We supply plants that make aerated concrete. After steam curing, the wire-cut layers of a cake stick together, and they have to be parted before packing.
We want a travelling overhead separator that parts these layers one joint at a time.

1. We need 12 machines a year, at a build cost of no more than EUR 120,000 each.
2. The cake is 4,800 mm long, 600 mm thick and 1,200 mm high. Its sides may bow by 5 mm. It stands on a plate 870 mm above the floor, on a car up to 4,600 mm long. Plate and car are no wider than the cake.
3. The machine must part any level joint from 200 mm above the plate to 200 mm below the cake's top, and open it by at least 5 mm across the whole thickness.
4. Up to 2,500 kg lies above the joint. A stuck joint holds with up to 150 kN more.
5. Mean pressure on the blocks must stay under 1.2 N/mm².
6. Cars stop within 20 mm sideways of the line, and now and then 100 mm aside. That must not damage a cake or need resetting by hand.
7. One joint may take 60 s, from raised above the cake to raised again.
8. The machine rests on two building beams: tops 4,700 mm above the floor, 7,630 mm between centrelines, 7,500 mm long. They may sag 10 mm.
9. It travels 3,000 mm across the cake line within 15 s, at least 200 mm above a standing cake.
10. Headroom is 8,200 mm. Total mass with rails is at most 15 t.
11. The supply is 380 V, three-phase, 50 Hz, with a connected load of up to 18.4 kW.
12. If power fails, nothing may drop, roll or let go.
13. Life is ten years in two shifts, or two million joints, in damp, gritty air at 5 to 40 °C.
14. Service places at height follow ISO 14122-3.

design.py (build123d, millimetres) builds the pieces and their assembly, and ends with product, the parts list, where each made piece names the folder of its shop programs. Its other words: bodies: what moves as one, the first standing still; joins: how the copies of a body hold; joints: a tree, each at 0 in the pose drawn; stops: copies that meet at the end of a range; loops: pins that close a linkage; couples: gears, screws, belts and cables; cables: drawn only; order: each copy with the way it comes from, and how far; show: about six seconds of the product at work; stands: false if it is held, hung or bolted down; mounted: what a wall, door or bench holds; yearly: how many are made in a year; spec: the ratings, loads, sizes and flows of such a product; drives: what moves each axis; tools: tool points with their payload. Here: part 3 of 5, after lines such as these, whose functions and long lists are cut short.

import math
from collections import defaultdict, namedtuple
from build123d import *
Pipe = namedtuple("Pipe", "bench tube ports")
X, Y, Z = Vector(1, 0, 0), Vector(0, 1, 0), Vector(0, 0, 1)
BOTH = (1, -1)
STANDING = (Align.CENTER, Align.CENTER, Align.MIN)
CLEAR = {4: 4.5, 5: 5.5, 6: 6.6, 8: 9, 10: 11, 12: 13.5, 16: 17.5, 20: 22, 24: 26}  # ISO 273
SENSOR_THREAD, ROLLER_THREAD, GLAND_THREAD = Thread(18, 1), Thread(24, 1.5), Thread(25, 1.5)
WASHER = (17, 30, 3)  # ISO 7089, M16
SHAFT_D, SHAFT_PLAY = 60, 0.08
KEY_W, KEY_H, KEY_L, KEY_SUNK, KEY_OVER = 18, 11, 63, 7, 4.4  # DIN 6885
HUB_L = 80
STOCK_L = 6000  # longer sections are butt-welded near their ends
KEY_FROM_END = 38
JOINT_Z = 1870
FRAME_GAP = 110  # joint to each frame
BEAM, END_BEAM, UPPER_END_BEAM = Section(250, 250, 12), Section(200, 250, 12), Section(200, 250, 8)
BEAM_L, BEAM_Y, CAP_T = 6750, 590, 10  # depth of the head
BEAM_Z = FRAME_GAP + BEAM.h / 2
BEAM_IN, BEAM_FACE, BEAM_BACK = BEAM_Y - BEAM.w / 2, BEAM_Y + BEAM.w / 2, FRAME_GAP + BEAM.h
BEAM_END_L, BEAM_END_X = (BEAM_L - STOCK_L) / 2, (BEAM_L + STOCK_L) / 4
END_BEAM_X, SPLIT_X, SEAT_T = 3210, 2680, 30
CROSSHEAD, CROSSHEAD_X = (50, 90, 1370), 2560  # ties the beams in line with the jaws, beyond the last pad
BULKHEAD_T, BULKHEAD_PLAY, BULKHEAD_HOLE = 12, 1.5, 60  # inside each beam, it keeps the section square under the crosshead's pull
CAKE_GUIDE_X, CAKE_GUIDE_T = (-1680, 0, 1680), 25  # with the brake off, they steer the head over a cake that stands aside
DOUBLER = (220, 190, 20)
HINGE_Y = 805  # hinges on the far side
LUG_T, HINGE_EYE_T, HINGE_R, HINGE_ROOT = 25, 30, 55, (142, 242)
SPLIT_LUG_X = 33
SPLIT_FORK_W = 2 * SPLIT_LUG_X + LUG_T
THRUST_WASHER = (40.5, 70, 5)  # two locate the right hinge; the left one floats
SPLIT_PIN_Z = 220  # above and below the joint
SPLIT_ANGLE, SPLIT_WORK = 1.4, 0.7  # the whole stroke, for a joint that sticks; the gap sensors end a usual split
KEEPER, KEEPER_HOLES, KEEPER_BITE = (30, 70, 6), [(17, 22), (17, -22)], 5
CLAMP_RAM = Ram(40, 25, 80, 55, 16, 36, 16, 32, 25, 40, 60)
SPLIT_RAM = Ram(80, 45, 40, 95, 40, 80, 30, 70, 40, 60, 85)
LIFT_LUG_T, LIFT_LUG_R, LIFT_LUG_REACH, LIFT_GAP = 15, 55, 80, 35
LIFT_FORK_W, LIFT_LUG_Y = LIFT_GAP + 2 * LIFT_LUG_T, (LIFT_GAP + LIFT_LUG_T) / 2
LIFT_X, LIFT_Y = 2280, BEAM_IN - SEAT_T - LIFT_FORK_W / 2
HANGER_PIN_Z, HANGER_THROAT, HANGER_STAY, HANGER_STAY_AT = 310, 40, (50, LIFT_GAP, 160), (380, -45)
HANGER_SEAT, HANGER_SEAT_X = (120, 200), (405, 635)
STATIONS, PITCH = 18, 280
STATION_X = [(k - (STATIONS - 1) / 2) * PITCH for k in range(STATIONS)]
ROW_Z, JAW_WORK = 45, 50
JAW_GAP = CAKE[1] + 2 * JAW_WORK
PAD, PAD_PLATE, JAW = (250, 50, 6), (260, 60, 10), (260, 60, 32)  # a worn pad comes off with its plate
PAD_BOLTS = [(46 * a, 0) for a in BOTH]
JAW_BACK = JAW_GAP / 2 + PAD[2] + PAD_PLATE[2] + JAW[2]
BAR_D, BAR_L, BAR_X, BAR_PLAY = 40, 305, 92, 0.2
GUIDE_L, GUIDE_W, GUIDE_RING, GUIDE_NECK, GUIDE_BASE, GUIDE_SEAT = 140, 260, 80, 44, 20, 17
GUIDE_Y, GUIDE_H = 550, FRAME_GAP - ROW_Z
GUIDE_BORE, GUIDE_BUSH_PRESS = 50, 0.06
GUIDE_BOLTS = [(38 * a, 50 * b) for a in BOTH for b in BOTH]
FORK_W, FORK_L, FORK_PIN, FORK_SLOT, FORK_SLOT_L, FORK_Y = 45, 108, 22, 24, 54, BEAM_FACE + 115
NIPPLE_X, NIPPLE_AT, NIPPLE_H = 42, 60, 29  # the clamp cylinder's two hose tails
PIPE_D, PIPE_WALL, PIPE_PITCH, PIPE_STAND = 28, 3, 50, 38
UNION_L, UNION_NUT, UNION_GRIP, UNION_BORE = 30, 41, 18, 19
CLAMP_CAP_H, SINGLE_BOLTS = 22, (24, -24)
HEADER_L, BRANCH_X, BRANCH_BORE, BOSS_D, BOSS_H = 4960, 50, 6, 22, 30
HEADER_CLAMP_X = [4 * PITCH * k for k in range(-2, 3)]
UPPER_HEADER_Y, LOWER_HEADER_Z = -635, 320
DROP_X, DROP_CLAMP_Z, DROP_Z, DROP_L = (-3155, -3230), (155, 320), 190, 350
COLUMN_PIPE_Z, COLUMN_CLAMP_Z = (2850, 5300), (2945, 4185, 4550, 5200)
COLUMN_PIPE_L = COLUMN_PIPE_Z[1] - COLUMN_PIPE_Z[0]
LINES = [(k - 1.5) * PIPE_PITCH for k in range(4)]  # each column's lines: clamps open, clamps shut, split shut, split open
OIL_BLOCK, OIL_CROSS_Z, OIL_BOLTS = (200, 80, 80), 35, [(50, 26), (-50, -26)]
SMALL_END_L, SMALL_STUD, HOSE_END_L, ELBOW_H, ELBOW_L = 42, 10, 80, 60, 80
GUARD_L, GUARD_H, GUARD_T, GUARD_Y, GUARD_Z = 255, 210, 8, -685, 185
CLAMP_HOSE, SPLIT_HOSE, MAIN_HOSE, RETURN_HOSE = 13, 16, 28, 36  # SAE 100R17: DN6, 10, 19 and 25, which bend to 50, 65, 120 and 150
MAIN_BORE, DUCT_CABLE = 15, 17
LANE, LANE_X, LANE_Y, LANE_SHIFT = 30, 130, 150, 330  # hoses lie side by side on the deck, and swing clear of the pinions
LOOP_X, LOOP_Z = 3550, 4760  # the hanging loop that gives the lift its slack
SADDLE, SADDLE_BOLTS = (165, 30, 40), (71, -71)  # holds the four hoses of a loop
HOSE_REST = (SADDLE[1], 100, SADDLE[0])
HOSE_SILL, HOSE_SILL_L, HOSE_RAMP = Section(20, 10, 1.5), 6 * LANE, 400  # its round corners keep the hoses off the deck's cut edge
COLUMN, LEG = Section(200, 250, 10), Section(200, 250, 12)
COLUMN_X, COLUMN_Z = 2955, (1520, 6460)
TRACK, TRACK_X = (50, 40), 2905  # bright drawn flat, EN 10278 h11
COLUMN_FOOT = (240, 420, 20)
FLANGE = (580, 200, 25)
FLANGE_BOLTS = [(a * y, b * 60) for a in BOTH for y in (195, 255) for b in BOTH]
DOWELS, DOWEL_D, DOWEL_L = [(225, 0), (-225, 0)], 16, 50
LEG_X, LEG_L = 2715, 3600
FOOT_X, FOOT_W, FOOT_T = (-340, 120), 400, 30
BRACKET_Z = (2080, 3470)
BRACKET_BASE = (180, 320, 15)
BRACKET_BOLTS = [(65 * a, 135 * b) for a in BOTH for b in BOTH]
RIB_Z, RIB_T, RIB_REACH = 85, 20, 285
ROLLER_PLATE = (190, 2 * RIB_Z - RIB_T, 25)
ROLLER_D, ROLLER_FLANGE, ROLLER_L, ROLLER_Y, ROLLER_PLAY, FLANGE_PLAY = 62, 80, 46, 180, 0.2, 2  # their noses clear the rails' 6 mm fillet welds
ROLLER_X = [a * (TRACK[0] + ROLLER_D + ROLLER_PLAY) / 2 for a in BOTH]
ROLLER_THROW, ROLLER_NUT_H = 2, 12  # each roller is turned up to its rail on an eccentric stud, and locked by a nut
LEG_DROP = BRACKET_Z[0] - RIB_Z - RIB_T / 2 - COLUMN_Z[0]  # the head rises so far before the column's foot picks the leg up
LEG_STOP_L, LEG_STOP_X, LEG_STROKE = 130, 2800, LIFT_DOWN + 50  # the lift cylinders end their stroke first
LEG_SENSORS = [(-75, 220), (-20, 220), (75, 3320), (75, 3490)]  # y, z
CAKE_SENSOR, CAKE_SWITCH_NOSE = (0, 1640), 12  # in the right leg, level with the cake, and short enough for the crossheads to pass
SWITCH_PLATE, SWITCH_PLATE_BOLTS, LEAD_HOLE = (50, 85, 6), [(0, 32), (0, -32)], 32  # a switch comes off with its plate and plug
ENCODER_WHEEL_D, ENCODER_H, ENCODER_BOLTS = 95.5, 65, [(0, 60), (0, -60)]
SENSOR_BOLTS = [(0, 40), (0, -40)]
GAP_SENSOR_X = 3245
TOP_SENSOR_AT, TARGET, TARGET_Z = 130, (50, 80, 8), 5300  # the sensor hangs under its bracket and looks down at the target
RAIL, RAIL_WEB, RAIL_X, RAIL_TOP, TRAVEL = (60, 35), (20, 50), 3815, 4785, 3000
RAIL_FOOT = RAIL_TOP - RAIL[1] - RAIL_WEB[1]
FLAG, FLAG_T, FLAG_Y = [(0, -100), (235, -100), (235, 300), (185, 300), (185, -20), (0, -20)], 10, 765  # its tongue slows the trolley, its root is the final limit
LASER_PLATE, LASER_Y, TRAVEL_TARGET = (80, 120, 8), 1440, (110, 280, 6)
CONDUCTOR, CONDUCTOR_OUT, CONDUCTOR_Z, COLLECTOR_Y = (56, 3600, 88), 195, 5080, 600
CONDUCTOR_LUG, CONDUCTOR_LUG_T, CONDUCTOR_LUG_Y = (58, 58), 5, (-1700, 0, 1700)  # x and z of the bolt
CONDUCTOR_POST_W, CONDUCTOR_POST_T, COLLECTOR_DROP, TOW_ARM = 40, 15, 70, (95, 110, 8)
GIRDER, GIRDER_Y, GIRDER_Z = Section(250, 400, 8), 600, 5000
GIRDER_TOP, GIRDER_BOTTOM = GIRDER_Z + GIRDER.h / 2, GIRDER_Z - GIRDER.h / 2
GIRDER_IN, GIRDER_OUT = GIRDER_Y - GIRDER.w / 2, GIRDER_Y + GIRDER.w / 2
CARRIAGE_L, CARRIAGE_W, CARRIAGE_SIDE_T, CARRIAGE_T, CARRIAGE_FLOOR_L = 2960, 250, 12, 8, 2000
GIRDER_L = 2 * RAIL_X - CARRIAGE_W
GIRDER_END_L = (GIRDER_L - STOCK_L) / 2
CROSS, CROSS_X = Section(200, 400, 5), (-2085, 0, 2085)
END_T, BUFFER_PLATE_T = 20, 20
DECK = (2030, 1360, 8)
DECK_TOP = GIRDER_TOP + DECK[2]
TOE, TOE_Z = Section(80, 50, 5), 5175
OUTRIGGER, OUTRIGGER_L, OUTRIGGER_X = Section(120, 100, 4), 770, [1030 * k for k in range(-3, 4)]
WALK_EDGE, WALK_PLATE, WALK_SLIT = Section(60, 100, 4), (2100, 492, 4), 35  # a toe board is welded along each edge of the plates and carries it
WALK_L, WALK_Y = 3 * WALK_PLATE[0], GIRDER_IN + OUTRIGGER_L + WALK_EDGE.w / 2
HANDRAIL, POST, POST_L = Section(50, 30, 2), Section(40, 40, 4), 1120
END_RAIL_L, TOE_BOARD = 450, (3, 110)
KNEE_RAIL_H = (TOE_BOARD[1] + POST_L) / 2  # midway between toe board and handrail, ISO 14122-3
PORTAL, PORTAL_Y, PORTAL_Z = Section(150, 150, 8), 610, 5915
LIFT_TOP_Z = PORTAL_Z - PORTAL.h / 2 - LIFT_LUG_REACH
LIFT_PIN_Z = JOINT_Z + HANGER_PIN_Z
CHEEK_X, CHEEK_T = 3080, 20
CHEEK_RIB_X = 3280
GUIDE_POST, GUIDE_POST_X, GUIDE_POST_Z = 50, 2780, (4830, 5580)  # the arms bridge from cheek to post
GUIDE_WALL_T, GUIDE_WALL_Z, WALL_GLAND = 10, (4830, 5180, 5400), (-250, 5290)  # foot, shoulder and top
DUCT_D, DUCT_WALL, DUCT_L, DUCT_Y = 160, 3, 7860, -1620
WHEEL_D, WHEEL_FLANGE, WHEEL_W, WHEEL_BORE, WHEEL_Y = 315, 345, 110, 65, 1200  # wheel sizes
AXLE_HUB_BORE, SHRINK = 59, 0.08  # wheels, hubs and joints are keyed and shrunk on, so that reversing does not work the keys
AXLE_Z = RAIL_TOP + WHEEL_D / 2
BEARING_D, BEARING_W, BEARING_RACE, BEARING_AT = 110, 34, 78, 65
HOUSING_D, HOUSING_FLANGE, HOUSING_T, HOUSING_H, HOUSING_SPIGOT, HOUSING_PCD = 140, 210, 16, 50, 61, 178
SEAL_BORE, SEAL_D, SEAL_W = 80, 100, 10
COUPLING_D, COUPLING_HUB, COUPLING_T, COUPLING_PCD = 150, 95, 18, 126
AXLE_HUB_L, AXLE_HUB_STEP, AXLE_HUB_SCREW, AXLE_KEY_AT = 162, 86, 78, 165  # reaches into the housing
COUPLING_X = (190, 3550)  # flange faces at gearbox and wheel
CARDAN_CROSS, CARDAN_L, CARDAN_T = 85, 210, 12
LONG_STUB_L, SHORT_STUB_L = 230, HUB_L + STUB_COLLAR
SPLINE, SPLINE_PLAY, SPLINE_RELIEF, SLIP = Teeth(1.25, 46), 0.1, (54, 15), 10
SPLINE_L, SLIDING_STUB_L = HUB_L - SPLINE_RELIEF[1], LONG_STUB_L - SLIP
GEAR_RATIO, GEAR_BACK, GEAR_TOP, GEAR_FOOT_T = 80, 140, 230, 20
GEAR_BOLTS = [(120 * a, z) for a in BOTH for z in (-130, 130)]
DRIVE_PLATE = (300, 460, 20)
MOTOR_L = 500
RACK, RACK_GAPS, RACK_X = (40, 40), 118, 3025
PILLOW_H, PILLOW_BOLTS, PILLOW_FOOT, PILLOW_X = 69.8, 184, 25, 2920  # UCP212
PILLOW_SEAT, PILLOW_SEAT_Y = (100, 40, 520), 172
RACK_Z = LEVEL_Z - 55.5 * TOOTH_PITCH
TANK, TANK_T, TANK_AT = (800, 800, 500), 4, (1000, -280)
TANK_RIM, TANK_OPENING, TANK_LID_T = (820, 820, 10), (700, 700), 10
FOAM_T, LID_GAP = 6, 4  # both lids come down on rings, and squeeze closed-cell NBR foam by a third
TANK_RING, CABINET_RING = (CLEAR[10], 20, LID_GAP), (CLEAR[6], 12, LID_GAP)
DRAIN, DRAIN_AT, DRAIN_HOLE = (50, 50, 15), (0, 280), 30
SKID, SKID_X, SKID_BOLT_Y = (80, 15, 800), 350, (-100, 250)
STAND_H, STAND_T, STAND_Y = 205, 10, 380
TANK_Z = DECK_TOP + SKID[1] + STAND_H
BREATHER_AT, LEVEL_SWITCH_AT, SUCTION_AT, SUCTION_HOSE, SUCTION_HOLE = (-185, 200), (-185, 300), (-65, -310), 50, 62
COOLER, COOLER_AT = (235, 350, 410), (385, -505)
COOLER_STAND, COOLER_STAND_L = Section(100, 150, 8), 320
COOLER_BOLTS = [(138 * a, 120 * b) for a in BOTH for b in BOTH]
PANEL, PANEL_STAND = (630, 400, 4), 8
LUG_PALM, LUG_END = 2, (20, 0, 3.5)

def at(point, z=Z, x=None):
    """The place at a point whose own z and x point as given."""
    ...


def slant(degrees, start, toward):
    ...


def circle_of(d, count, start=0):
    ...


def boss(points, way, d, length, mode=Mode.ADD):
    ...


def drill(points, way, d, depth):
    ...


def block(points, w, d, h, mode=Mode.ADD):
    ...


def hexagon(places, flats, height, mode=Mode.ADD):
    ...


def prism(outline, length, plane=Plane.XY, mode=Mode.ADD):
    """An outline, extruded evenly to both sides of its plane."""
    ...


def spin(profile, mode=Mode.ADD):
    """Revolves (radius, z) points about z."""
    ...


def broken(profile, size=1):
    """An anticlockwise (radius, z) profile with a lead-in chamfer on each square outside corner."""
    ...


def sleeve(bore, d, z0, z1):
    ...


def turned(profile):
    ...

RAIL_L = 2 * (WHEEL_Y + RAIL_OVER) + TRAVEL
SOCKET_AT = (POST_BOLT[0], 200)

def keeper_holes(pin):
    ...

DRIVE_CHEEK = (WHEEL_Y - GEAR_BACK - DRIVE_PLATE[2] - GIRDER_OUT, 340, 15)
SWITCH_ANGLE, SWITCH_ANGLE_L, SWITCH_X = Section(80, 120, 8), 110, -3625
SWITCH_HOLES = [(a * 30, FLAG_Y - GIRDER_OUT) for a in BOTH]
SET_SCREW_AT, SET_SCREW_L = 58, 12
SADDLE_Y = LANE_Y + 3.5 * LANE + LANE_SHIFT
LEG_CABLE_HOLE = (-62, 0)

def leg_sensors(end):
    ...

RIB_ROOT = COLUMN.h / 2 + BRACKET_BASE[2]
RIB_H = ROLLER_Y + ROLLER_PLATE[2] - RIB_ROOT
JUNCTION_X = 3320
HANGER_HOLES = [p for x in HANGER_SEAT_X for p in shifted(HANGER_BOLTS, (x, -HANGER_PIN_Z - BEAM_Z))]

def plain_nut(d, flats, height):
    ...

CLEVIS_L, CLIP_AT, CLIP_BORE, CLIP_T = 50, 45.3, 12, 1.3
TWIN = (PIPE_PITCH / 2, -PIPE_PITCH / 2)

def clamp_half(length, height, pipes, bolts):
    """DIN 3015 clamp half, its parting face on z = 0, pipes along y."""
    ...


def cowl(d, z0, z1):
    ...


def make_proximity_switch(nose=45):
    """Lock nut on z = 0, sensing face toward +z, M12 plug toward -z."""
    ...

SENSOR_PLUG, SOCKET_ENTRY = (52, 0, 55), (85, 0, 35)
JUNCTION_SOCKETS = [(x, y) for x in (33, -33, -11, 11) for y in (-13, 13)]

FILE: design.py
def make_distance_sensor():
    with BuildPart() as sensor:
        Box(80, 56, 85, align=STANDING)
        fillet(sensor.edges().filter_by(Axis.Z), 6)
        block([(0, 0, 0)], 40, 100, 6)
        boss([SENSOR_PLUG], -X, 14, 20)  # M12 plug
        spin(sleeve(24, 30, 85, 89))  # the lens looks along +z
        drill(SENSOR_BOLTS, Z, CLEAR[6], 6)
    return sensor.part


def make_junction_box():
    with BuildPart() as box:
        Box(90, 56, 26, align=STANDING)
        block([(0, 0, 0)], 40, 100, 6)
        boss([(*p, 26) for p in JUNCTION_SOCKETS], Z, 14, 12)  # M12 sockets
        drill(SENSOR_BOLTS, Z, CLEAR[6], 6)
    return box.part


def make_socket(key=1):
    with BuildPart() as socket:
        Box(120, 56, 62, align=STANDING)
        fillet(socket.edges().filter_by(Axis.Z), 6)
        block([(0, 0, 0)], 40, 100, 6)
        hexagon([at(SOCKET_ENTRY, -X)], 32, 30)  # gland
        block([(0, 0, 50)], 104, 40, 12, Mode.SUBTRACT)
        block([(49 * key, 0, 50)], 6, 6, 12)  # key
        drill([(x, y, 50) for x in range(-36, 37, 18) for y in (-9, 9)], -Z, 6, 15)
        drill(SENSOR_BOLTS, Z, CLEAR[6], 6)
    return socket.part


def make_signal_socket():
    return make_socket(key=-1)


COLLECTOR_BOX = (50, 110, 60)


def make_conductor_rail():
    # Along y, its slot on z = 0; the copper strips inside are left out
    (w, length, h), (x, z) = CONDUCTOR, CONDUCTOR_LUG
    with BuildPart() as rail:
        Box(w, length, h, align=STANDING)
        block([(0, 0, 3)], w - 6, length - 6, h - 6, Mode.SUBTRACT)
        block([(0, 0, 0)], 12, length - 6, 3, Mode.SUBTRACT)
        block([(w / 2 + 25, y, z - 20) for y in CONDUCTOR_LUG_Y], 50, CONDUCTOR_LUG_T, 40)
        drill([(x, y - CONDUCTOR_LUG_T / 2, z) for y in CONDUCTOR_LUG_Y], Y, CLEAR[8], CONDUCTOR_LUG_T)
    return rail.part


def make_collector():
    with BuildPart() as collector:
        block([(0, 0, 4)], CONDUCTOR[0] - 8, 200, 65)  # brush carrier
        block([(0, 0, -COLLECTOR_DROP)], 8, 90, COLLECTOR_DROP + 4)  # floating link, drawn rigid
        block([(0, 0, -COLLECTOR_DROP)], *COLLECTOR_BOX)
        drill([(*p, -COLLECTOR_DROP) for p in SENSOR_BOLTS], Z, 6, 12)
    return collector.part


ENCODER_X, ENCODER_Y = TRACK_X - (TRACK[0] + ENCODER_WHEEL_D) / 2 - LEG_X, 152  # its wheel runs on the guide rail


def make_encoder():
    """Foot on z = 0; a post carries the sprung arm, and this the encoder."""
    with BuildPart() as encoder:
        block([(0, 0, 0)], 70, 150, 8)
        block([(15, 0, 0)], 30, 30, 190)
        boss([(15, 0, 170)], Y, 20, ENCODER_Y)
        boss([(15, ENCODER_Y - 25, 170)], Y, 50, 50)  # pivot with its spring
        prism([(0, 160), (ENCODER_X - 15, ENCODER_H - 10), (ENCODER_X + 15, ENCODER_H + 10), (30, 180)], 8, Plane.XZ.offset(-ENCODER_Y - 19))
        boss([(ENCODER_X, ENCODER_Y + 11, ENCODER_H)], Y, 58, 64)
        block([(-20, 0, 40)], 40, 60, 70)  # terminal box
        drill([(ENCODER_X, ENCODER_Y + 11, ENCODER_H)], Y, 10.1, 30.2)
        drill(ENCODER_BOLTS, Z, CLEAR[8], 8)
    return encoder.part


def make_encoder_wheel():
    return turned([(0, -41), (5, -41), (5, -10.8), (ENCODER_WHEEL_D / 2, -10.8), (ENCODER_WHEEL_D / 2, 10), (0, 10)])


# ---------------------------------------------------------------- bought: rings, seals and small parts
def raceway(play):
    """Where the two rings part; the rollers go with the inner one."""
    land, crown, near, far = BEARING_RACE / 2 + play, BEARING_D / 2 - 7 + play, 5 - play, BEARING_W - 5 + play
    return [(land, 0), (land, near), (crown, near), (crown, far), (land, far), (land, BEARING_W)]


def make_bearing_inner_ring():
    bore = SHAFT_D / 2
    return turned(broken([(bore, 0), *raceway(0), (bore, BEARING_W)], 1.5))


def make_bearing_outer_ring():
    return turned(broken([(BEARING_D / 2, 0), (BEARING_D / 2, BEARING_W), *raceway(0.05)[::-1]], 1.5))


def make_lip_seal():
    return turned(sleeve(SEAL_BORE, SEAL_D, 0, SEAL_W))


def make_sealing_cap():
    return turned(sleeve(0, SEAL_D, 0, SEAL_W))


def make_travel_cowl():
    return cowl(245, 285, MOTOR_L)


def make_duct_band():
    """Round the duct and the cable that lies on it, toward +x."""
    reach = (DUCT_D + DUCT_CABLE) / 2
    angle = math.degrees(math.acos((DUCT_D - DUCT_CABLE) / 2 / reach))
    with BuildPart() as band:
        with BuildSketch():
            for grow, mode in ((0.8, Mode.ADD), (0, Mode.SUBTRACT)):
                with BuildLine():
                    duct = CenterArc((0, 0), DUCT_D / 2 + grow, angle, 360 - 2 * angle)
                    cable = CenterArc((reach, 0), DUCT_CABLE / 2 + grow, -angle, 2 * angle)
                    Line(duct @ 1, cable @ 0)
                    Line(cable @ 1, duct @ 0)
                make_face(mode=mode)
        extrude(amount=6, both=True)
    return band.part


def make_hose_saddle():
    with BuildPart() as saddle:
        Box(*SADDLE, align=STANDING)
        block([(0, 0, 0)], 4 * LANE, SADDLE[1], MAIN_HOSE - 0.5, Mode.SUBTRACT)  # it nips the hoses
        drill([(x, 0) for x in SADDLE_BOLTS], Z, CLEAR[8], SADDLE[2])
    return saddle.part


def make_suction_bush():
    return turned([(SUCTION_HOSE / 2, -TANK_LID_T - 4), (SUCTION_HOLE / 2 + 0.5, -TANK_LID_T - 4), (SUCTION_HOLE / 2 + 0.5, 0),
                   (38, 0), (38, 5), (SUCTION_HOSE / 2, 5)])


def make_twin_clamp_base():
    return clamp_half(88, PIPE_STAND, TWIN, (0,))


def make_twin_clamp_cap():
    return clamp_half(88, CLAMP_CAP_H, TWIN, (0,))


def make_single_clamp_base():
    return clamp_half(68, PIPE_STAND, (0,), SINGLE_BOLTS)


def make_single_clamp_cap():
    return clamp_half(68, CLAMP_CAP_H, (0,), SINGLE_BOLTS)


def make_photo_switch():
    return make_proximity_switch()


def make_cake_switch():
    return make_proximity_switch(CAKE_SWITCH_NOSE)


def make_nut_m6():
    return plain_nut(6, 10, 5.2)


def flat_ring(bore, d, thickness):
    return turned(sleeve(bore, d, 0, thickness))


def make_guide_bush():
    return turned(broken(sleeve(BAR_D, GUIDE_BORE + GUIDE_BUSH_PRESS, -GUIDE_L / 2, GUIDE_L / 2)))


def make_thrust_washer():
    return flat_ring(*THRUST_WASHER)


def make_cabinet_ring():
    return flat_ring(*CABINET_RING)


def make_washer_m16():
    return flat_ring(*WASHER)


def make_tank_ring():
    return flat_ring(*TANK_RING)


def make_spacer():
    return flat_ring(CLEAR[6], 16, PANEL_STAND)


def make_spring_pin():
    with BuildPart() as pin:
        spin(broken(sleeve(DOWEL_D - 6, DOWEL_D, 0, DOWEL_L)))
        block([(DOWEL_D / 2, 0, 0)], DOWEL_D, 1.5, DOWEL_L, Mode.SUBTRACT)
    return pin.part


def make_earth_lug():
    with BuildPart() as part:
        Cylinder(6, LUG_PALM, align=STANDING)
        block([(6, 0, 0)], 12, 8, LUG_PALM)
        block([(LUG_END[0] - 5, 0, 0)], 10, 7, 2 * LUG_END[2])  # the crimp
        drill([(0, 0)], Z, 6.4, LUG_PALM)
    return part.part


def make_gland_nut():
    return plain_nut(GLAND_THREAD.d, 30, 5)


def make_button_nut():
    return plain_nut(22, 28, 6)


# ---------------------------------------------------------------- where each copy goes, in the order of assembly
PLACES, BODIES, WHERE = defaultdict(list), defaultdict(list), {}

JOINS, JOINTS, STOPS, LOOPS, COUPLES, DRIVES, CABLES, ORDER = ([] for _ in range(8))
HAND = {1: "right", -1: "left"}
SIDE = {-1: "front", 1: "rear"}


def flat(point, x, y):
    """The place of a plate whose outline's x and y point as given."""
    return at(point, x.cross(y), x)


def turn(frame, way):
    return (frame * Pos(way)).position - frame.position


def join(kind, these, those):
    JOINS.extend([a, b, kind] for a in these for b in those)


def pair(kind, these, those):
    JOINS.extend([a, b, kind] for a, b in zip(these, those))


def joint(name, kind, on, place, moves=None, **more):
    """A joint on the z axis of a place."""
    JOINTS.append({"name": name, "type": kind, "on": on, "moves": moves or name, "at": place.position, "axis": turn(place, Z), **more})


def stop(name, value, a, b):
    STOPS.append({"joint": name, "at": value, "between": [a, b]})


class Bench:
    """A sub-assembly: its copies go on one body unless told otherwise, and places and moves are in its frame."""

    def __init__(self, name, body, frame=Location(), steps=None):
        self.name, self.body, self.frame, self.steps = name, body, frame, [] if steps is None else steps

    def within(self, place):
        return Bench(self.name, self.body, self.frame * place, self.steps)

    def aside(self, name, body=None):
        return Bench(name, body or self.body, self.frame)

    def copy(self, piece, place, body):
        PLACES[piece].append(self.frame * place)
        name = f"{piece}-{len(PLACES[piece])}"
        WHERE[name] = PLACES[piece][-1]
        BODIES[body or self.body].append(name)
        return name

    def step(self, names, moves):
        moves = [turn(self.frame, move) for move in moves]
        way = {"path": moves} if len(moves) > 1 else {"from": moves[0].normalized(), "travel": moves[0].length} if moves else {}
        self.steps.append({"put": list(names), **way})
        return names

    def put(self, piece, places, *moves, body=None, **joins):
        names = [self.copy(piece, place, body) for place in (places if isinstance(places, list) else [places])]
        for kind, others in joins.items():
            join(kind, names, others)
        return self.step(names, moves)

    def screw(self, piece, points, way, travel=60, *moves, **more):
        return self.put(piece, [at(point, way) for point in points], way * travel, *moves, **more)

    def formed(self, how, piece, places, **joins):
        self.put(piece, places, **joins)
        self.steps[-1]["in_place"] = how

    def unit(self, parts, *moves):
        """The (piece, place, body) of one bought unit, put in together."""
        return self.step([self.copy(*part) for part in parts], moves)

    def take(self, other, *moves):
        ORDER.append({"group": other.name, "steps": other.steps})
        self.step(["@" + other.name], moves)

    def pin(self, piece, d, fork, centre, axis, root, *moves, body=None):
        """A pivot pin with its keeper plate, which lies toward the lug's root."""
        face = at(centre + axis * fork / 2, axis, root)
        self.put(piece, face, axis * 140, *moves, body=body)
        self.put("Keeper", face * Pos(d / 2 - KEEPER_BITE, 0, KEEPER[2] / 2), root * 8, axis * 40, *moves, body=body)
        self.screw("Bolt M8x20", [(face * Pos(x, y, KEEPER[2])).position for x, y in keeper_holes(d)], axis, 30, *moves, body=body)

    def foot_mount(self, piece, places, way):
        names = self.put(piece, places, way * 100)
        self.screw("Screw M6x16", [(place * Pos(*p, 6)).position for place in places for p in SENSOR_BOLTS], way, 110)
        return names

    def key(self, centre, d=SHAFT_D, body=None):
        return self.put("Key", at(centre + Z * (d / 2 - KEY_SUNK), Z, X), Z * 30, body=body)

    def set_screw(self, centre, d=SHAFT_D, body=None):
        self.screw("Set screw", [centre + Z * (d / 2 - KEY_SUNK + KEY_H + SET_SCREW_L)], Z, 30, body=body)

    def pipe(self, piece, place, length, elbows=(None, None)):
        """A pipe made up aside. Its +x and -x ends get a union, or an elbow that faces as given; a port is (point, way out)."""
        bench, ports = self.aside(f"{piece.lower()} {len(PLACES[piece]) + 1}"), []
        tube = bench.put(piece, place)
        for end, facing in zip(BOTH, elbows):
            way = turn(place, X * end)
            tip = place.position + way * length / 2
            if facing is None:
                bench.put("Pipe union", at(tip, way, turn(place, Z)), way * 30, crimp=tube)
                ports.append((tip + way * UNION_L, way))
            else:
                bench.put("Pipe elbow", at(tip, way, facing), way * 30, crimp=tube)
                ports.append((tip + (way + facing) * UNION_L, facing))
        return Pipe(bench, tube, ports)

    def fit(self, piece, port, toward=None):
        return self.put(piece, at(*port, toward), port[1] * 30)[0]

    def clamp_pipes(self, kind, seats, out, along, pipes):
        """Lays pipes in clamps that stand on the given points of a face."""
        across, bolts = along.cross(out), (0,) if kind == "Twin" else SINGLE_BOLTS
        middles = [Vector(seat) + out * PIPE_STAND for seat in seats]
        self.put(f"{kind} clamp base", [at(p, -out, across) for p in middles], out * 60)
        for pipe in pipes:
            self.take(pipe.bench, out * 200)
        self.put(f"{kind} clamp cap", [at(p, out, across) for p in middles], out * 60, clamp=[pipe.tube[0] for pipe in pipes])
        self.screw("Bolt M8x70", [p + out * CLAMP_CAP_H + across * b for p in middles for b in bolts], out, 80)


# Runway: the webs are welded along their whole length to the building's beams, which are left out
site = Bench("site", "runway")
rails, rail_ends, webs, conductor_at = {}, {}, {}, {}
for end in BOTH:
    middle = Vector(end * RAIL_X, TRAVEL / 2, RAIL_FOOT)
    for side in BOTH:
        webs[end, side] = site.put("Rail web", at(middle + Vector(0, side * RAIL_L / 4, RAIL_WEB[1] / 2), Z, Y), Z * 100)
    crown = middle + Z * (RAIL_WEB[1] + RAIL[1] / 2)
    rails[end] = site.put("Runway rail", at(crown, Z, Y), Z * 100, weld=webs[end, 1] + webs[end, -1])
    for side in BOTH:
        place = at(crown + Y * side * (RAIL_L + STOCK_L) / 4, Z, Y)
        rail_ends[end, side] = site.put("Rail end", place, Z * 100, weld=rails[end] + webs[end, side])
    conductor_at[end] = at((end * (RAIL_X + CONDUCTOR_OUT), COLLECTOR_Y + TRAVEL / 2, CONDUCTOR_Z), Z, X * end)
    for y in CONDUCTOR_LUG_Y:
        along = COLLECTOR_Y + y + end * (CONDUCTOR_LUG_T + CONDUCTOR_POST_T) / 2
        site.put("Conductor post", flat(middle + Y * along, X * end, Z), X * end * 100, weld=webs[end, 1 if along > 0 else -1])
    seat = middle + Vector(end * SOCKET_AT[0], along + CONDUCTOR_POST_T / 2, SOCKET_AT[1])  # on the last post
    site.foot_mount("Socket" if end > 0 else "Signal socket", [at(seat, Y, X * end)], Y)
for side, y in ((-1, 0), (1, TRAVEL)):
    site.put("Switch flag", flat((RAIL_WEB[0] / 2 - RAIL_X, FLAG_Y + y, RAIL_FOOT + FLAG_T / 2), X, -Y * side), X * 100, weld=webs[-1, side])

# Trolley weldment: MAG fillet welds throughout
trolley = Bench("trolley", "trolley")
SADDLE_Z = GIRDER_TOP + PILLOW_SEAT[1]
saddles = {end: [at((end * PILLOW_X, SADDLE_Y, SADDLE_Z), Z, Y), Pos(end * (LOOP_X + 1.5 * LANE), ROLLER_Y + SADDLE[1] / 2, SADDLE_Z)] for end in BOTH}
girder = {-1: trolley.put("Girder", Pos(0, -GIRDER_Y, GIRDER_Z))}
crosses = trolley.put("Cross member", [at((x, 0, GIRDER_Z), Z, Y) for x in CROSS_X], Y * 100, weld=girder[-1])
girder[1] = trolley.put("Girder", Pos(0, GIRDER_Y, GIRDER_Z), Y * 100, weld=crosses)
for end in BOTH:
    for side in BOTH:
        girder[end, side] = trolley.put("Girder end", Pos(end * (STOCK_L + GIRDER_END_L) / 2, side * GIRDER_Y, GIRDER_Z), X * end * 100, weld=girder[side])
    x, skin = end * RAIL_X, (GIRDER.h - CARRIAGE_T) / 2
    inner, outer = (flat((x + a * end * (CARRIAGE_W - CARRIAGE_SIDE_T) / 2, 0, GIRDER_Z), Y, Z) for a in (-1, 1))
    inner = trolley.put("Carriage side", inner, X * end * 100, weld=girder[end, 1] + girder[end, -1])
    skins = trolley.put("Carriage floor", at((x, 0, GIRDER_Z - skin), Z, Y), -Z * 100, weld=inner)
    skins += trolley.put("Carriage top", at((x, 0, GIRDER_Z + skin), Z, Y), Z * 100, weld=inner)
    outer = trolley.put("Carriage side", outer, X * end * 100, weld=skins)
    tow = (x + end * (CARRIAGE_W + TOW_ARM[0]) / 2, COLLECTOR_Y, CONDUCTOR_Z - COLLECTOR_DROP - TOW_ARM[2] / 2)
    trolley.put("Tow arm", at(tow, Z, X * end), X * end * 60, weld=outer)
    wall_x, posts = GUIDE_POST_X - (GUIDE_POST + GUIDE_WALL_T) / 2, []
    wall = trolley.put("Guide wall", flat((end * wall_x, 0, GUIDE_WALL_Z[0]), Y, Z), Z * 500, weld=girder[1] + girder[-1])
    if end < 0:
        trolley.put("Sensor target", Pos((GUIDE_WALL_T + TARGET[0]) / 2 - wall_x, 0, TARGET_Z), X * 60, weld=wall)
        laser_at = Vector(x, LASER_Y, GIRDER_TOP + LASER_PLATE[1] / 2)
        trolley.put("Laser plate", flat(laser_at, X, Z), Z * 60, weld=skins[1:])
    for side in BOTH:
        trolley.put("Guide post", at((end * GUIDE_POST_X, side * (ROLLER_Y - GUIDE_POST / 2), sum(GUIDE_POST_Z) / 2), Y, Z), X * end * 60, weld=wall)
        trolley.put("Carriage end", flat((x, side * (CARRIAGE_L + END_T) / 2, GIRDER_Z), X, Z), Y * side * 100, weld=inner + outer)
        cheek = trolley.put("Guide cheek", flat((end * CHEEK_X, side * (ROLLER_Y - CHEEK_T / 2), GIRDER_Z), X * end, Z), Z * 700, weld=inner)
        if side > 0:
            trolley.put("Hose rest", saddles[end][1] * Pos(0, 0, -HOSE_REST[1] / 2), Y * 60, weld=cheek)
        trolley.put("Cheek rib", flat((end * CHEEK_RIB_X, side * (ROLLER_Y + GIRDER_IN) / 2, GIRDER_Z), Y, Z), -Z * 400, weld=cheek + girder[end, side])
        posts += trolley.put("Portal post", at((end * LIFT_X, side * PORTAL_Y, GIRDER_TOP), Y * side, Z), Z * 100, weld=girder[side])
        gussets = [flat((end * LIFT_X + a * PORTAL.w / 2, side * (PORTAL_Y + 35), GIRDER_TOP), X * a, Z) for a in BOTH]
        trolley.put("Portal gusset", gussets, Y * side * 100, weld=posts[-1:] + girder[side])
    beam = trolley.put("Portal beam", at((end * LIFT_X, 0, PORTAL_Z), Z, Y), Z * 200, weld=posts)
    trolley.put("Portal lug", [flat((end * LIFT_X, a * LIFT_LUG_Y - end * LIFT_Y, LIFT_TOP_Z), Z, X) for a in BOTH], X * end * 200, weld=beam)
    seat = (end * PILLOW_X, PILLOW_SEAT_Y + PILLOW_SEAT[2] / 2, GIRDER_TOP + PILLOW_SEAT[1] / 2)
    trolley.put("Pillow seat", at(seat, Z, Y), Z * 100, weld=girder[1])
    deck = trolley.put(f"{HAND[end].title()} deck", Pos(end * DECK[0] / 2, 0, DECK_TOP - DECK[2] / 2), Z * 100, weld=girder[1] + girder[-1])
    trolley.put("Hose sill", at((end * (DECK[0] - HOSE_SILL.w), LANE_Y + 3 * LANE, DECK_TOP + HOSE_SILL.h / 2), Z, Y), Z * 100, weld=deck)
    trolley.put("Toe angle", Pos(end * GIRDER_L / 4, -GIRDER_OUT - TOE.w, TOE_Z), -Y * 100, weld=girder[-1] + girder[end, -1])
trolley.put("Cooler stand", [Pos(COOLER_AT[0], COOLER_AT[1] + y, DECK_TOP + COOLER_STAND.h / 2) for _, y in COOLER_BOLTS[:2]], Z * 100, weld=["Right deck-1"])
cheeks = [flat((a * (DRIVE_PLATE[0] - DRIVE_CHEEK[2]) / 2, -GIRDER_OUT - DRIVE_CHEEK[0] / 2, GIRDER_Z - 10), Y, Z) for a in BOTH]
cheeks = trolley.put("Drive cheek", cheeks, -Y * 100, weld=girder[-1])
trolley.put("Drive plate", flat((0, GEAR_BACK + DRIVE_PLATE[2] / 2 - WHEEL_Y, AXLE_Z), X, Z), -Y * 100, weld=cheeks)
under = GIRDER_BOTTOM - OUTRIGGER.h / 2
outriggers = [trolley.put("Outrigger", at((x, GIRDER_IN + OUTRIGGER_L / 2, under), Z, Y), -Z * 100)[0] for x in OUTRIGGER_X]
pair("weld", outriggers, girder[-1, 1] + 5 * girder[1] + girder[1, 1])
halves = ((-WALK_L / 4, slice(0, 4)), (WALK_L / 4, slice(3, 7)))
edges = [trolley.put("Walkway edge", Pos(x, WALK_Y, under), Y * 100, weld=outriggers[bays]) for x, bays in halves]
floors = []
for k in range(3):
    place = Pos((k - 1) * WALK_PLATE[0], GIRDER_OUT + WALK_SLIT + WALK_PLATE[1] / 2, GIRDER_BOTTOM + WALK_PLATE[2] / 2)
    floors += trolley.put("Walkway plate", place, Z * 100, weld=outriggers[2 * k:2 * k + 3][(k == 2):3 - (k == 0)])
posts = trolley.put("Handrail post", [at((x, WALK_Y, GIRDER_BOTTOM + POST_L / 2), Y, Z) for x in OUTRIGGER_X], Z * 100)
for edge, (x, bays) in zip(edges, halves):
    join("weld", edge, posts[bays])
    trolley.put("Handrail", Pos(x, WALK_Y, GIRDER_BOTTOM + POST_L + HANDRAIL.h / 2), Z * 100, weld=posts[bays])
    trolley.put("Handrail", Pos(x, WALK_Y + (POST.w + HANDRAIL.w) / 2, GIRDER_BOTTOM + KNEE_RAIL_H), Y * 100, weld=posts[bays])
    plates = floors[1:] if x > 0 else floors[:2]
    trolley.put("Toe board", Pos(x, WALK_Y - (POST.w + TOE_BOARD[0]) / 2, GIRDER_BOTTOM + TOE_BOARD[1] / 2), Z * 20, -Y * 60, Z * 1300, weld=edge + plates)
    trolley.put("Toe board", Pos(x, GIRDER_OUT + WALK_SLIT - TOE_BOARD[0] / 2, GIRDER_BOTTOM + TOE_BOARD[1] / 2), Z * 500, weld=plates)
for end in BOTH:
    corner = Vector(end * OUTRIGGER_X[-1], WALK_Y - POST.w / 2, GIRDER_BOTTOM + WALK_PLATE[2])
    inner = trolley.put("Handrail post", at(corner + Vector(0, -END_RAIL_L - POST.w / 2, POST_L / 2), Y, Z), Z * 100, weld=[floors[1 + end]])
    bars = [at(corner + Vector(0, -END_RAIL_L / 2, z), Z, Y) for z in (KNEE_RAIL_H, POST_L - 30)]
    trolley.put("End rail", bars, X * end * 100, weld=inner + [posts[3 + 3 * end]])
    board = Vector(end * (POST.w + TOE_BOARD[0]), -END_RAIL_L - POST.w - TOE_BOARD[0], TOE_BOARD[1]) / 2
    trolley.put("End board", at(corner + board, Z, Y), X * end * 100, weld=inner + [floors[1 + end]])
travel_laser, = trolley.foot_mount("Distance sensor", [at(laser_at + Y * LASER_PLATE[2] / 2, Y, X)], Y)
switch_seat = Vector(SWITCH_X, GIRDER_OUT, RAIL_FOOT + FLAG_T + 53)
trolley.put("Switch bracket", Pos(switch_seat), Y * 100, weld=girder[-1, 1])
travel_switches = trolley.screw("Proximity switch", [switch_seat + Vector(p) for p in SWITCH_HOLES], -Z)
for end in BOTH:
    trolley.screw("Gland", [(end * (wall_x - GUIDE_WALL_T / 2), *WALL_GLAND)], -X * end)

# Wheels. The front wheels, cardan shafts and gearbox output turn as one body, the joints held straight
axles = {}
for end in BOTH:
    for side in BOTH:
        out, centre = X * end, Vector(end * RAIL_X, side * WHEEL_Y, AXLE_Z)
        body = "drive axle" if side < 0 else f"{HAND[end]} idler"
        wheelset = trolley.aside(f"{HAND[end]} {SIDE[side]} axle", body)
        axles[end, side] = axle = wheelset.put("Drive axle" if side < 0 else "Idler axle", at(centre, out, Z))
        wheelset.key(centre, WHEEL_BORE)
        wheel = trolley.put("Wheel", at(centre, out, Z), -Z * 400, body=body, press=axle)
        trolley.take(wheelset, out * 450)
        trolley.put("Wheel spacer", at(centre - out * WHEEL_W / 2, -out), -out * 170, body=body)
        for way in (out, -out):
            seat, wall = at(centre + way * BEARING_AT, way, Y), at(centre + way * CARRIAGE_W / 2, way, Y)
            rings = trolley.unit([("Bearing inner ring", seat, body), ("Bearing outer ring", seat, None)], way * 170)
            join("press", rings[:1], axle)
            driven = side < 0 and way != out
            if driven:
                trolley.key(centre + way * AXLE_KEY_AT, AXLE_HUB_BORE, body)
            housing = trolley.put("Bearing housing", wall, way * 170)
            trolley.screw("Bolt M12x30", [(wall * Pos(*p, HOUSING_T)).position for p in circle_of(HOUSING_PCD, 6)], way, 170)
            trolley.put("Lip seal" if driven else "Sealing cap", wall * Pos(0, 0, HOUSING_H - SEAL_W), way * 120, press=housing)
        if side > 0 or end > 0:
            joint(body, "hinge", "trolley", at(centre, X))
            COUPLES.append({"follows": body, "drive": "travel", "friction": True, "between": wheel + rails[end]})


def tubular_shaft(bench, tube, ends):
    """A tube along x with a stub welded into each end: (piece, length, tip, way inward)."""
    middle = sum((tip + way * length for _, length, tip, way in ends), Vector()) / 2
    tube = bench.put(tube, Pos(middle))
    return [bench.put(piece, at(tip, way, Z), -way * 60, weld=tube) for piece, _, tip, way in ends]


# Travel drive
gear_at = Vector(0, -WHEEL_Y, AXLE_Z)
motor_at = Pos(gear_at + Z * GEAR_TOP)
gearmotor = trolley.unit([("Gearbox", Pos(gear_at), None), ("Gearbox input", Pos(gear_at), "travel rotor"), ("Gearbox output", at(gear_at, X, Z), "drive axle"),
                          ("Travel motor", motor_at, None), ("Travel rotor", motor_at, "travel rotor"), ("Travel brake", motor_at, None),
                          ("Travel cowl", motor_at, None)], -Y * 300)
trolley.screw("Bolt M16x40", [gear_at + Vector(x, GEAR_BACK - GEAR_FOOT_T, z) for x, z in GEAR_BOLTS], -Y)
joint("travel rotor", "hinge", "trolley", motor_at)
COUPLES.append({"follows": "travel rotor", "drive": "drive axle", "ratio": GEAR_RATIO, "between": gearmotor[1:3], "unit": True})
DRIVES.append({"joint": "travel", "by": gearmotor[3:5], "rated": 8900, "peak": 14000, "speed": 295, "brake": True})
for end in BOTH:
    faces = [(gear_at + X * end * x, X * end * way) for x, way in zip(COUPLING_X, BOTH)]  # each flange, and the way to the other
    trolley.key(faces[0][0] - X * end * HUB_L / 2, body="drive axle")
    hubs = (("Coupling hub", SET_SCREW_AT, SHAFT_D, gearmotor[2:3]), ("Axle hub", AXLE_HUB_SCREW, AXLE_HUB_BORE, axles[end, -1]))
    for (face, way), (piece, screw, bore, shaft) in zip(faces, hubs):
        trolley.put(piece, at(face, -way, Z), way * 180, body="drive axle", press=shaft)
        trolley.set_screw(face - way * screw, bore, "drive axle")
    cardan = trolley.aside(f"{HAND[end]} cardan shaft", "drive axle")
    (inner, out), (outer, way), floor = *faces, CARDAN_L - HUB_L
    stubs = [("Long stub", SLIDING_STUB_L, inner + out * (floor + SLIP), out), ("Short stub", SHORT_STUB_L, outer + way * floor, way)]
    _, shaft = tubular_shaft(cardan, "Drive tube", stubs)
    cardan.key(outer + way * (floor + KEY_FROM_END))
    cardan.put("Universal joint", at(outer, way, Z), -way * 100, press=shaft)
    cardan.set_screw(outer + way * (floor + SET_SCREW_AT))
    cardan.put("Slip joint", at(inner, out, Z), -out * 100)
    trolley.take(cardan, -Z * 300)
    for face, way in faces:
        trolley.screw("Bolt M12x30", [face + way * CARDAN_T + Vector(0, *p) for p in circle_of(COUPLING_PCD, 4, 45)], way, 35, body="drive axle")


# Head frames
def frame_weldment(bench, level):
    beams = {-1: bench.put(f"{level.title()} beam", Pos(0, -BEAM_Y, BEAM_Z))}
    heads = bench.put("Crosshead", [flat((a * CROSSHEAD_X, 0, FRAME_GAP), Y, Z) for a in BOTH], -Z * 100, weld=beams[-1])
    beams[1] = bench.put(f"{level.title()} beam", at((0, BEAM_Y, BEAM_Z), Z, -X), Z * 100, weld=heads)
    eyes = []
    for end in BOTH:
        x, horns, caps, doublers = end * SPLIT_X, {}, {}, {}
        for side in BOTH:
            bench.put("Bulkhead", flat((end * CROSSHEAD_X, side * BEAM_Y, BEAM_Z + BULKHEAD_PLAY / 2), Y * end, Z), X * end * 500, weld=beams[side])
            kind = {("upper", 1): "Junction", ("upper", -1): "Pipe" if end < 0 else "Plain", ("lower", -1): "Sensor", ("lower", 1): "Plain"}[level, side]
            horns[side] = bench.put(f"{kind} horn", at((end * BEAM_END_X, side * BEAM_Y, BEAM_Z), Z, X * end), X * end * 60, weld=beams[side])
            caps[side] = bench.put("End cap", flat((end * (BEAM_L + CAP_T) / 2, side * BEAM_Y, BEAM_Z), Y, Z), X * end * 60, weld=horns[side])
            doublers[side] = bench.put("Doubler", flat((x, side * (BEAM_FACE + DOUBLER[2] / 2), BEAM_Z), X, Z), Y * side * 60, weld=beams[side])
        tie = bench.put(f"{level.title()} end beam", Pos(end * END_BEAM_X, 0, BEAM_Z), Z * 300, weld=horns[1] + horns[-1])
        bench.put("Split lug", [flat((x + a * SPLIT_LUG_X, -HINGE_Y, SPLIT_PIN_Z), Y, Z) for a in BOTH], -Y * 60, weld=doublers[-1])
        if level == "upper":
            bench.put("Hinge cheek", [flat((x + a * SPLIT_LUG_X, HINGE_Y, 0), Z, -Y) for a in BOTH], Y * 60, weld=doublers[1])
        else:  # this frame is turned over, so its ends change places
            column_seats[-end] = bench.put("Column seat", flat((end * (END_BEAM_X - (END_BEAM.w + SEAT_T) / 2), 0, BEAM_Z), Y, Z), Z * 300, weld=tie)
            seats = [at((end * (LIFT_X + dx), end * BEAM_IN, BEAM_Z), Y * end, X) for dx in HANGER_SEAT_X]
            bench.put("Hanger seat", seats, Z * 300, weld=beams[end])
            eyes += bench.put("Hinge eye", flat((x, HINGE_Y, 0), Z, -Y), Y * 60, weld=doublers[1])
            if end > 0:
                bench.put("Hose guard", flat((BEAM_L / 2 + CAP_T, GUARD_Y, GUARD_Z), X, Z), X * 60, weld=caps[-1])
    for side, half in ((-1, bench), (1, bench.within(Rot(0, 0, 180)))):
        gussets = half.put("Clamp gusset", [flat((x, -BEAM_FACE, 0), -Y, Z) for x in STATION_X], -Y * 100, weld=beams[side])
        pair("weld", half.put("Fork", [flat((x, -FORK_Y, ROW_Z), X, Z) for x in STATION_X], -Y * 60), gussets)
        if level == "lower":
            half.put("Cake guide", [flat((x, -BEAM_IN, 0), Y, Z) for x in CAKE_GUIDE_X], Z * 300, weld=beams[side])
    if eyes:
        pair("press", bench.put("Hinge bush", [at((end * SPLIT_X, HINGE_Y, 0), X, -Z) for end in BOTH], X * 60), eyes)
        bench.screw("Grease nipple", [(end * SPLIT_X, HINGE_Y + HINGE_R, 0) for end in BOTH], Y)


def clamp_row(bench, row):
    guides = bench.put("Jaw guide", [flat((x, -GUIDE_Y, ROW_Z), -X, Z) for x in STATION_X], -Z * 150)
    bench.screw("Screw M12x30", [(x + dx, dy - GUIDE_Y, FRAME_GAP - GUIDE_SEAT) for x in STATION_X for dx, dy in GUIDE_BOLTS], -Z, 130)
    for a in BOTH:
        pair("press", bench.screw("Guide bush", [(x + a * BAR_X, -GUIDE_Y, ROW_Z) for x in STATION_X], Y, 160), guides)
    for k, x in enumerate(STATION_X, 1):
        name, pivot = f"{row} clamp {k}", at((x, -FORK_Y, ROW_Z), Y, X)
        unit = bench.aside(name, name)
        jaw = unit.put("Jaw", flat((x, -JAW_BACK, ROW_Z), X, Z))
        facing, pad = bench.aside(f"{name} pad", name), "End pad" if k in (1, STATIONS) else "Pad"
        backing = facing.put(f"{pad} plate", flat((x, JAW[2] - JAW_BACK, ROW_Z), X, Z))
        pads[name], = facing.put(pad, flat((x, -JAW_GAP / 2 - PAD[2], ROW_Z), X, Z), Y * 40, overmould=backing)
        unit.take(facing, Y * 40)
        unit.screw("Screw M8x40", [(x + dx, -JAW_BACK, ROW_Z) for dx, _ in PAD_BOLTS], -Y)
        unit.put("Guide bar", [flat((x + a * BAR_X, -JAW_BACK, ROW_Z), X, Z) for a in BOTH], -Y * 40)
        ram = unit.unit([("Clamp barrel", pivot, bench.body), ("Clamp rod", pivot, None)], -Y * 300)
        bench.take(unit, Y * 400)
        joint(name, "slide", bench.body, bench.frame * pivot, range=[0, CLAMP_RAM.stroke])
        for value in (0, CLAMP_RAM.stroke):
            stop(name, value, *ram)
        # 80 and 95 bar. The 36 clamps of a frame share one valve, and the "brake" is its pilot check valve
        DRIVES.append({"joint": name, "by": ram, "rated": 10000, "peak": 11900, "speed": 23, "brake": True})
    pins = bench.put("Clevis pin", [at((x + FORK_W / 2, -FORK_Y, ROW_Z), X, Z) for x in STATION_X], X * 70)
    pair("snap", bench.put("Retaining clip", [at((x + FORK_W / 2 - CLIP_AT, -FORK_Y, ROW_Z), -X, Y) for x in STATION_X], -Y * 45), pins)


def header_pair(bench, level, side):
    """The closing and the opening line of one row, with a hose to each cylinder."""
    if level == "upper":
        seat, out, across, up, leans = Vector(0, UPPER_HEADER_Y, BEAM_BACK), Z, -Y, Z, (45, 45)
    else:
        seat, out, across, up, leans = Vector(0, -BEAM_FACE, LOWER_HEADER_Z), -Y, -Z, -Z, (25, 50)
    lines = [(seat + out * PIPE_STAND + across * offset, slant(lean, up, -Y), hand) for offset, lean, hand in zip(TWIN, leans, BOTH)]
    pipes, inlets[level, side] = [], []
    for centre, way, hand in lines:
        pipe = bench.pipe("Header", at(centre, way, X * hand), HEADER_L)
        pipe.bench.put("Branch boss", [at(centre + X * (x + hand * BRANCH_X), way, X) for x in STATION_X], way * 40, weld=pipe.tube)
        blind, fed = pipe.ports[::hand * side]
        pipe.bench.fit("Plug", blind)
        inlets[level, side].append(pipe.bench.fit("Hose end", fed, across))
        pipes.append(pipe)
    bench.clamp_pipes("Twin", [seat + X * x for x in HEADER_CLAMP_X], out, X, pipes)
    for centre, way, hand in lines:
        roots = [centre + X * (x + hand * BRANCH_X) + way * BOSS_H for x in STATION_X]
        bench.screw("Small hose end", roots, way, 20)
        for x, root in zip(STATION_X, roots):
            tip, tail = root + way * SMALL_END_L, Vector(x + hand * NIPPLE_X, NIPPLE_AT - FORK_Y, ROW_Z + NIPPLE_H)
            if level == "upper":
                radius = 60 if hand > 0 else 80
                middle = tip + X.cross(way) * radius
                bow = [(middle + Z * radius, -Y), (middle - Y * radius + X * hand * 14, -Z)]
            else:
                bow = [(tail + (Vector(14, -24, 110) if hand > 0 else Vector(-16, -62, 170)), -Z)]
            through = [[bench.body, (bench.frame * Pos(p)).position, turn(bench.frame, w)] for p, w in ((tip, way), *bow, (tail, -Z))]
            CABLES.append({"d": CLAMP_HOSE, "finish": "black rubber", "through": through})


column_seats, inlets, pads, frames = {}, {}, {}, {}
for level, body, flip in (("upper", "upper frame", 0), ("lower", "head", 180)):
    frames[level] = frame = Bench(f"{level} frame", body, Pos(0, 0, JOINT_Z) * Rot(0, flip, 0))
    frame_weldment(frame, level)
    for side, half in ((-1, frame), (1, frame.within(Rot(0, 0, 180)))):
        clamp_row(half, f"{level} {SIDE[side]}")
        header_pair(half, level, side)
upper, lower = frames["upper"], frames["lower"]
gap_sensors = dict(zip(BOTH, lower.foot_mount("Distance sensor", [at((-end * GAP_SENSOR_X, -BEAM_Y, FRAME_GAP), -Z, -X * end) for end in BOTH], -Z)))
junctions = dict(zip(BOTH, upper.foot_mount("Junction box", [at((end * JUNCTION_X, BEAM_Y, BEAM_BACK), Z, X * end) for end in BOTH], Z)))
drops, feeds, outlets = [], {}, {}
for x, swivel in zip(DROP_X, (45, 0)):
    pipe = upper.pipe("Drop pipe", at((x, -BEAM_FACE - PIPE_STAND, DROP_Z), Y, Z), DROP_L, (Y, slant(swivel, -X, -Y)))
    upper.clamp_pipes("Single", [(x, -BEAM_FACE, z) for z in DROP_CLAMP_Z], -Y, Z, [pipe])
    drops.append(pipe)
drops = [[upper.fit("Hose end", port) for port in pipe.ports] for pipe in drops]
for end in BOTH:  # on both blocks the two inner lines feed clamps, and the two outer ones a split cylinder
    base = Vector(end * END_BEAM_X, 0, BEAM_BACK)
    upper.put("Oil block", Pos(base), Z * 100)
    upper.screw("Screw M8x90", [base + Vector(*p, OIL_BLOCK[2]) for p in OIL_BOLTS], Z, 100)
    feeds[end] = upper.screw("Hose end", [base + Vector(end * x, 0, OIL_BLOCK[2]) for x in LINES], Z)
    ports = {side: [base + Vector(end * x, side * OIL_BLOCK[1] / 2, OIL_CROSS_Z) for x in LINES] for side in BOTH}
    outlets[end, -1] = upper.screw("Hose end", ports[-1][:2], -Y) + upper.screw("Split hose end", ports[-1][2:], -Y)
    outlets[end, 1] = upper.screw("Hose end", ports[1][:2], Y)
    upper.screw("Plug", ports[1][2:], Y)

# The two frames, hinged together: the lower one holds the standing layers still, and the upper one lifts those above the joint
head = Bench("head", "head")
head.take(lower)
head.take(upper, Z * 600)
joint("split", "hinge", "head", at((0, HINGE_Y, JOINT_Z), -X), "upper frame", range=[0, SPLIT_ANGLE])
head.put("Thrust washer", [at((SPLIT_X + a * HINGE_EYE_T / 2, HINGE_Y, JOINT_Z), X * a) for a in BOTH], Y * 120)
split_rams = {}
for end in BOTH:
    x, out, name = end * SPLIT_X, X * end, f"{HAND[end]} split"
    head.pin("Hinge pin", SPLIT_RAM.pin, SPLIT_FORK_W, Vector(x, HINGE_Y, JOINT_Z), out, Z, body="upper frame")
    low, high = (Vector(x, -HINGE_Y, JOINT_Z + a * SPLIT_PIN_Z) for a in (-1, 1))
    split_rams[end] = head.unit([("Split barrel", at(low, Z, out), f"{name} barrel"), ("Split rod", at(low, Z, out), f"{name} rod")], -Y * 200)
    head.pin("Hinge pin", SPLIT_RAM.pin, SPLIT_FORK_W, low, out, Y)
    head.pin("Hinge pin", SPLIT_RAM.pin, SPLIT_FORK_W, high, out, Y, body="upper frame")
    joint(f"{name} barrel", "hinge", "head", at(low, X), range=[-2, 2])
    joint(f"{name} rod", "slide", f"{name} barrel", Pos(low), range=[0, SPLIT_RAM.stroke])
    LOOPS.append({"between": [f"{name} rod", "upper frame"], "at": high, "axis": X})
# 120 and 140 bar, throttled. Both cylinders push though "by" names one, and the "brake" is a pilot check valve
DRIVES.append({"joint": "split", "by": split_rams[1], "rated": 194000, "peak": 226000, "speed": 0.4, "brake": True})


def rollers(bench, side, z, rail, drive):
    """Two flanged rollers that straddle a guide rail."""
    for dx in ROLLER_X:
        name, place = f"roller {len(PLACES['Roller']) + 1}", at((TRACK_X + dx, side * ROLLER_Y, z), -Y * side, Z)
        hub = place * Pos(ROLLER_THROW, 0)
        _, ring = bench.unit([("Roller stud", place, None), ("Roller", hub, name)], -Y * side * 80)
        bench.screw("Roller nut", [place.position + Y * side * ROLLER_PLATE[2]], Y * side, 30)
        joint(name, "hinge", bench.body, bench.frame * hub)
        COUPLES.append({"follows": name, "drive": drive, "friction": True, "between": [ring, *rail]})


def roller_bracket(bench, side, z, rail):
    bracket = bench.aside(f"roller bracket {len(PLACES['Bracket base']) + 1}")
    base = bracket.put("Bracket base", flat((LEG_X, side * (RIB_ROOT - BRACKET_BASE[2] / 2), z), X, Z))
    ribs = bracket.put("Bracket rib", [flat((LEG_X, side * RIB_ROOT, z + a * RIB_Z), X, Y * side) for a in BOTH], Y * side * 60, weld=base)
    bracket.put("Bracket web", flat((LEG_X - RIB_T / 2, side * (RIB_ROOT + RIB_H / 2), z), Y, Z), Y * side * 80, weld=base + ribs)
    bracket.put("Roller plate", flat((TRACK_X, side * (ROLLER_Y + ROLLER_PLATE[2] / 2), z), X, Z), Y * side * 60, weld=ribs)
    rollers(bracket, side, z, rail, bench.body)
    bench.take(bracket, Y * side * 100)
    bench.screw("Bolt M12x30", [(LEG_X + x, side * RIB_ROOT, z + dz) for x, dz in BRACKET_BOLTS], Y * side, 130)
    return ribs


# Columns and legs; the left end is the right one turned half round, so "end" is also the sign of its rear
ENDS = {1: Location(), -1: Rot(0, 0, 180)}
tracks, racks, risers, leg_eyes, leg_glands = {}, {}, {}, {}, {}

for end in BOTH:
    hand, middle, outer = HAND[end], sum(COLUMN_Z) / 2, COLUMN_X + COLUMN.w / 2
    here = head.within(ENDS[end])
    mast = here.aside(f"{hand} column")
    tube = mast.put("Column", Pos(COLUMN_X, 0, COLUMN_Z[0]))
    for side in BOTH:
        tracks[end, side] = mast.put("Guide rail", at((TRACK_X, side * (COLUMN.h + TRACK[1]) / 2, middle), Y, Z), Y * side * 60, weld=tube)
    sole = mast.put("Column foot", Pos(COLUMN_X, 0, COLUMN_Z[0] - COLUMN_FOOT[2] / 2), -Z * 60, weld=tube)
    mast.put("Column cap", Pos(COLUMN_X, 0, COLUMN_Z[1] + CAP_T / 2), Z * 60, weld=tube)
    flange_at = Vector(outer, 0, JOINT_Z - BEAM_Z)
    mast.put("Column flange", flat(flange_at + X * FLANGE[2] / 2, Y, Z), X * 60, weld=tube)
    racks[end] = mast.put("Rack", at((RACK_X, end * COLUMN.h / 2, RACK_Z), Y * end, Z), Y * end * 60, weld=tube)
    pipes = [mast.pipe("Column pipe", at((outer + PIPE_STAND, end * y, sum(COLUMN_PIPE_Z) / 2), X, Z), COLUMN_PIPE_L, (X, None)) for y in LINES]
    for side, twins in ((-end, pipes[:2]), (end, pipes[2:])):
        mast.clamp_pipes("Twin", [(outer, side * PIPE_PITCH, z) for z in COLUMN_CLAMP_Z], X, Z, twins)
    risers[end, 1] = [mast.fit("Hose elbow", pipe.ports[0], -Z) for pipe in pipes]
    risers[end, -1] = [mast.fit("Hose end", pipe.ports[1]) for pipe in pipes]
    here.take(mast, -X * 60, Z * 900)
    here.screw("Spring pin", [flange_at + Vector(DOWEL_L + 2, y, z) for y, z in DOWELS], -X, press=column_seats[end])
    for side in BOTH:
        here.screw("Bolt M24x50", [flange_at + Vector(0, y, z) for y, z in FLANGE_BOLTS if y * side > 0], -X, 60, Y * side * 60, -Z * 300)

    hanger, pin_at = here.aside(f"{hand} hanger"), Vector(LIFT_X, -LIFT_Y, LIFT_PIN_Z)
    cheek = hanger.put("Lift lug", flat(pin_at - Y * LIFT_LUG_Y, X, Z))
    blocks = [flat((LIFT_X + x, -LIFT_Y - LIFT_GAP / 2, JOINT_Z - BEAM_Z), X, Z) for x in HANGER_SEAT_X]
    blocks = hanger.put("Hanger block", blocks, Y * 60, weld=cheek)
    blocks += hanger.put("Hanger stay", at(pin_at + X * HANGER_STAY_AT[0] + Z * HANGER_STAY_AT[1], Y, Z), Y * 60, weld=cheek)
    hanger.put("Lift lug", flat(pin_at + Y * LIFT_LUG_Y, X, Z), Y * 60, weld=blocks)
    here.take(hanger, Y * 10, Z * 900)
    here.screw("Bolt M24x90", [pin_at + Vector(x, LIFT_FORK_W / 2, z) for x, z in HANGER_HOLES], Y, 100, -Z * 300)

    name = f"{hand} leg"
    post = here.aside(name, name)
    tube = post.put(f"{hand.title()} leg", Pos(LEG_X, 0, FOOT_T))
    post.put("Foot", Pos(LEG_X + sum(FOOT_X) / 2, 0, FOOT_T / 2), -Z * 60, weld=tube)
    stop_z = COLUMN_Z[0] - COLUMN_FOOT[2] - LEG_STROKE - TRACK[1] / 2
    leg_stop = post.put("Leg stop", Pos(LEG_STOP_X, end * (LEG.h + TRACK[0]) / 2, stop_z), Y * end * 60, weld=tube)
    leg_top = Vector(LEG_X, 0, FOOT_T + LEG_L + CAP_T)
    post.put("Leg cap", Pos(leg_top - Z * CAP_T / 2), Z * 60, weld=tube)
    ribs = [roller_bracket(post, end, z, tracks[end, end]) for z in BRACKET_Z][0]
    here.take(post, Y * end * 90, -Z * LEG_L)
    post = Bench(name, name, here.frame, head.steps)
    for z in BRACKET_Z:
        roller_bracket(post, -end, z, tracks[end, -end])
    faces = [Vector(LEG_X - LEG.w / 2 - SWITCH_PLATE[2], end * y, z) for y, z in leg_sensors(end)]
    post.put("Switch plate", [flat(p + X * SWITCH_PLATE[2] / 2, Y, Z) for p in faces], -X * 60)
    post.screw("Screw M6x16", [p + Vector(0, *bolt) for p in faces for bolt in SWITCH_PLATE_BOLTS], -X)
    leg_eyes[end] = post.screw("Photo switch", faces[:len(LEG_SENSORS)], -X)
    if end > 0:
        leg_eyes[end] += post.screw("Cake switch", faces[-1:], -X)
    joint(name, "slide", "head", here.frame * Pos(leg_top), range=[-LEG_DROP, LEG_STROKE], holds_by="load")
    stop(name, -LEG_DROP, ribs[1], *sole)
    stop(name, LEG_STROKE, *leg_stop, *sole)
    if end < 0:
        hub = at(leg_top + Vector(ENCODER_X, ENCODER_Y, ENCODER_H), -Y)
        encoder = post.unit([("Encoder", Pos(leg_top), None), ("Encoder wheel", hub, "encoder wheel")], -X * 20, Z * 100)
        post.screw("Bolt M8x20", [leg_top + Vector(*p, 8) for p in ENCODER_BOLTS], Z, 30, -X * 150)
        joint("encoder wheel", "hinge", name, here.frame * hub)
        COUPLES.append({"follows": "encoder wheel", "drive": name, "friction": True, "between": [encoder[1], *tracks[end, 1]]})
    leg_glands[end], = post.screw("Gland", [leg_top + Vector(LEG_CABLE_HOLE)], Z)

# Power pack
pack = Bench("tank", "trolley", Pos(*TANK_AT, TANK_Z))
shell = pack.put("Tank body", Location())
walls = [pack.put("Tank end", flat((end * (TANK[0] - TANK_T) / 2, 0, TANK[2] / 2), Y, Z), X * end * 60, weld=shell)[0] for end in BOTH]
pack.put("Tank rim", Pos(0, 0, TANK[2] + TANK_RIM[2] / 2), Z * 60, weld=shell + walls)
for side in BOTH:
    pack.put("Tank lug", [flat((a * SKID_X, side * TANK[1] / 2, TANK[2] - 70), Y * side, Z) for a in BOTH], Y * side * 60, weld=shell)
stands = pack.put("Tank stand", [flat((0, side * STAND_Y, -STAND_H), X, Z) for side in BOTH], -Z * 60, weld=shell)
pack.put("Tank skid", [at((a * SKID_X, 0, -STAND_H - SKID[1] / 2), Z, Y) for a in BOTH], -Z * 60, weld=stands)
pack.put("Drain boss", Pos(*DRAIN_AT, -DRAIN[2] / 2), -Z * 60, weld=shell)
pack.screw("Plug", [(*DRAIN_AT, -DRAIN[2])], -Z)
trolley.take(pack, Z * 300)
pack = trolley.within(pack.frame)
for a in BOTH:
    pack.screw("Bolt M8x25", [(a * SKID_X, y, -STAND_H) for y in SKID_BOLT_Y], Z, 40, X * a * 80)
pack.put("Tank gasket", Pos(0, 0, TANK[2] + TANK_RIM[2] + FOAM_T / 2), Z * 60)
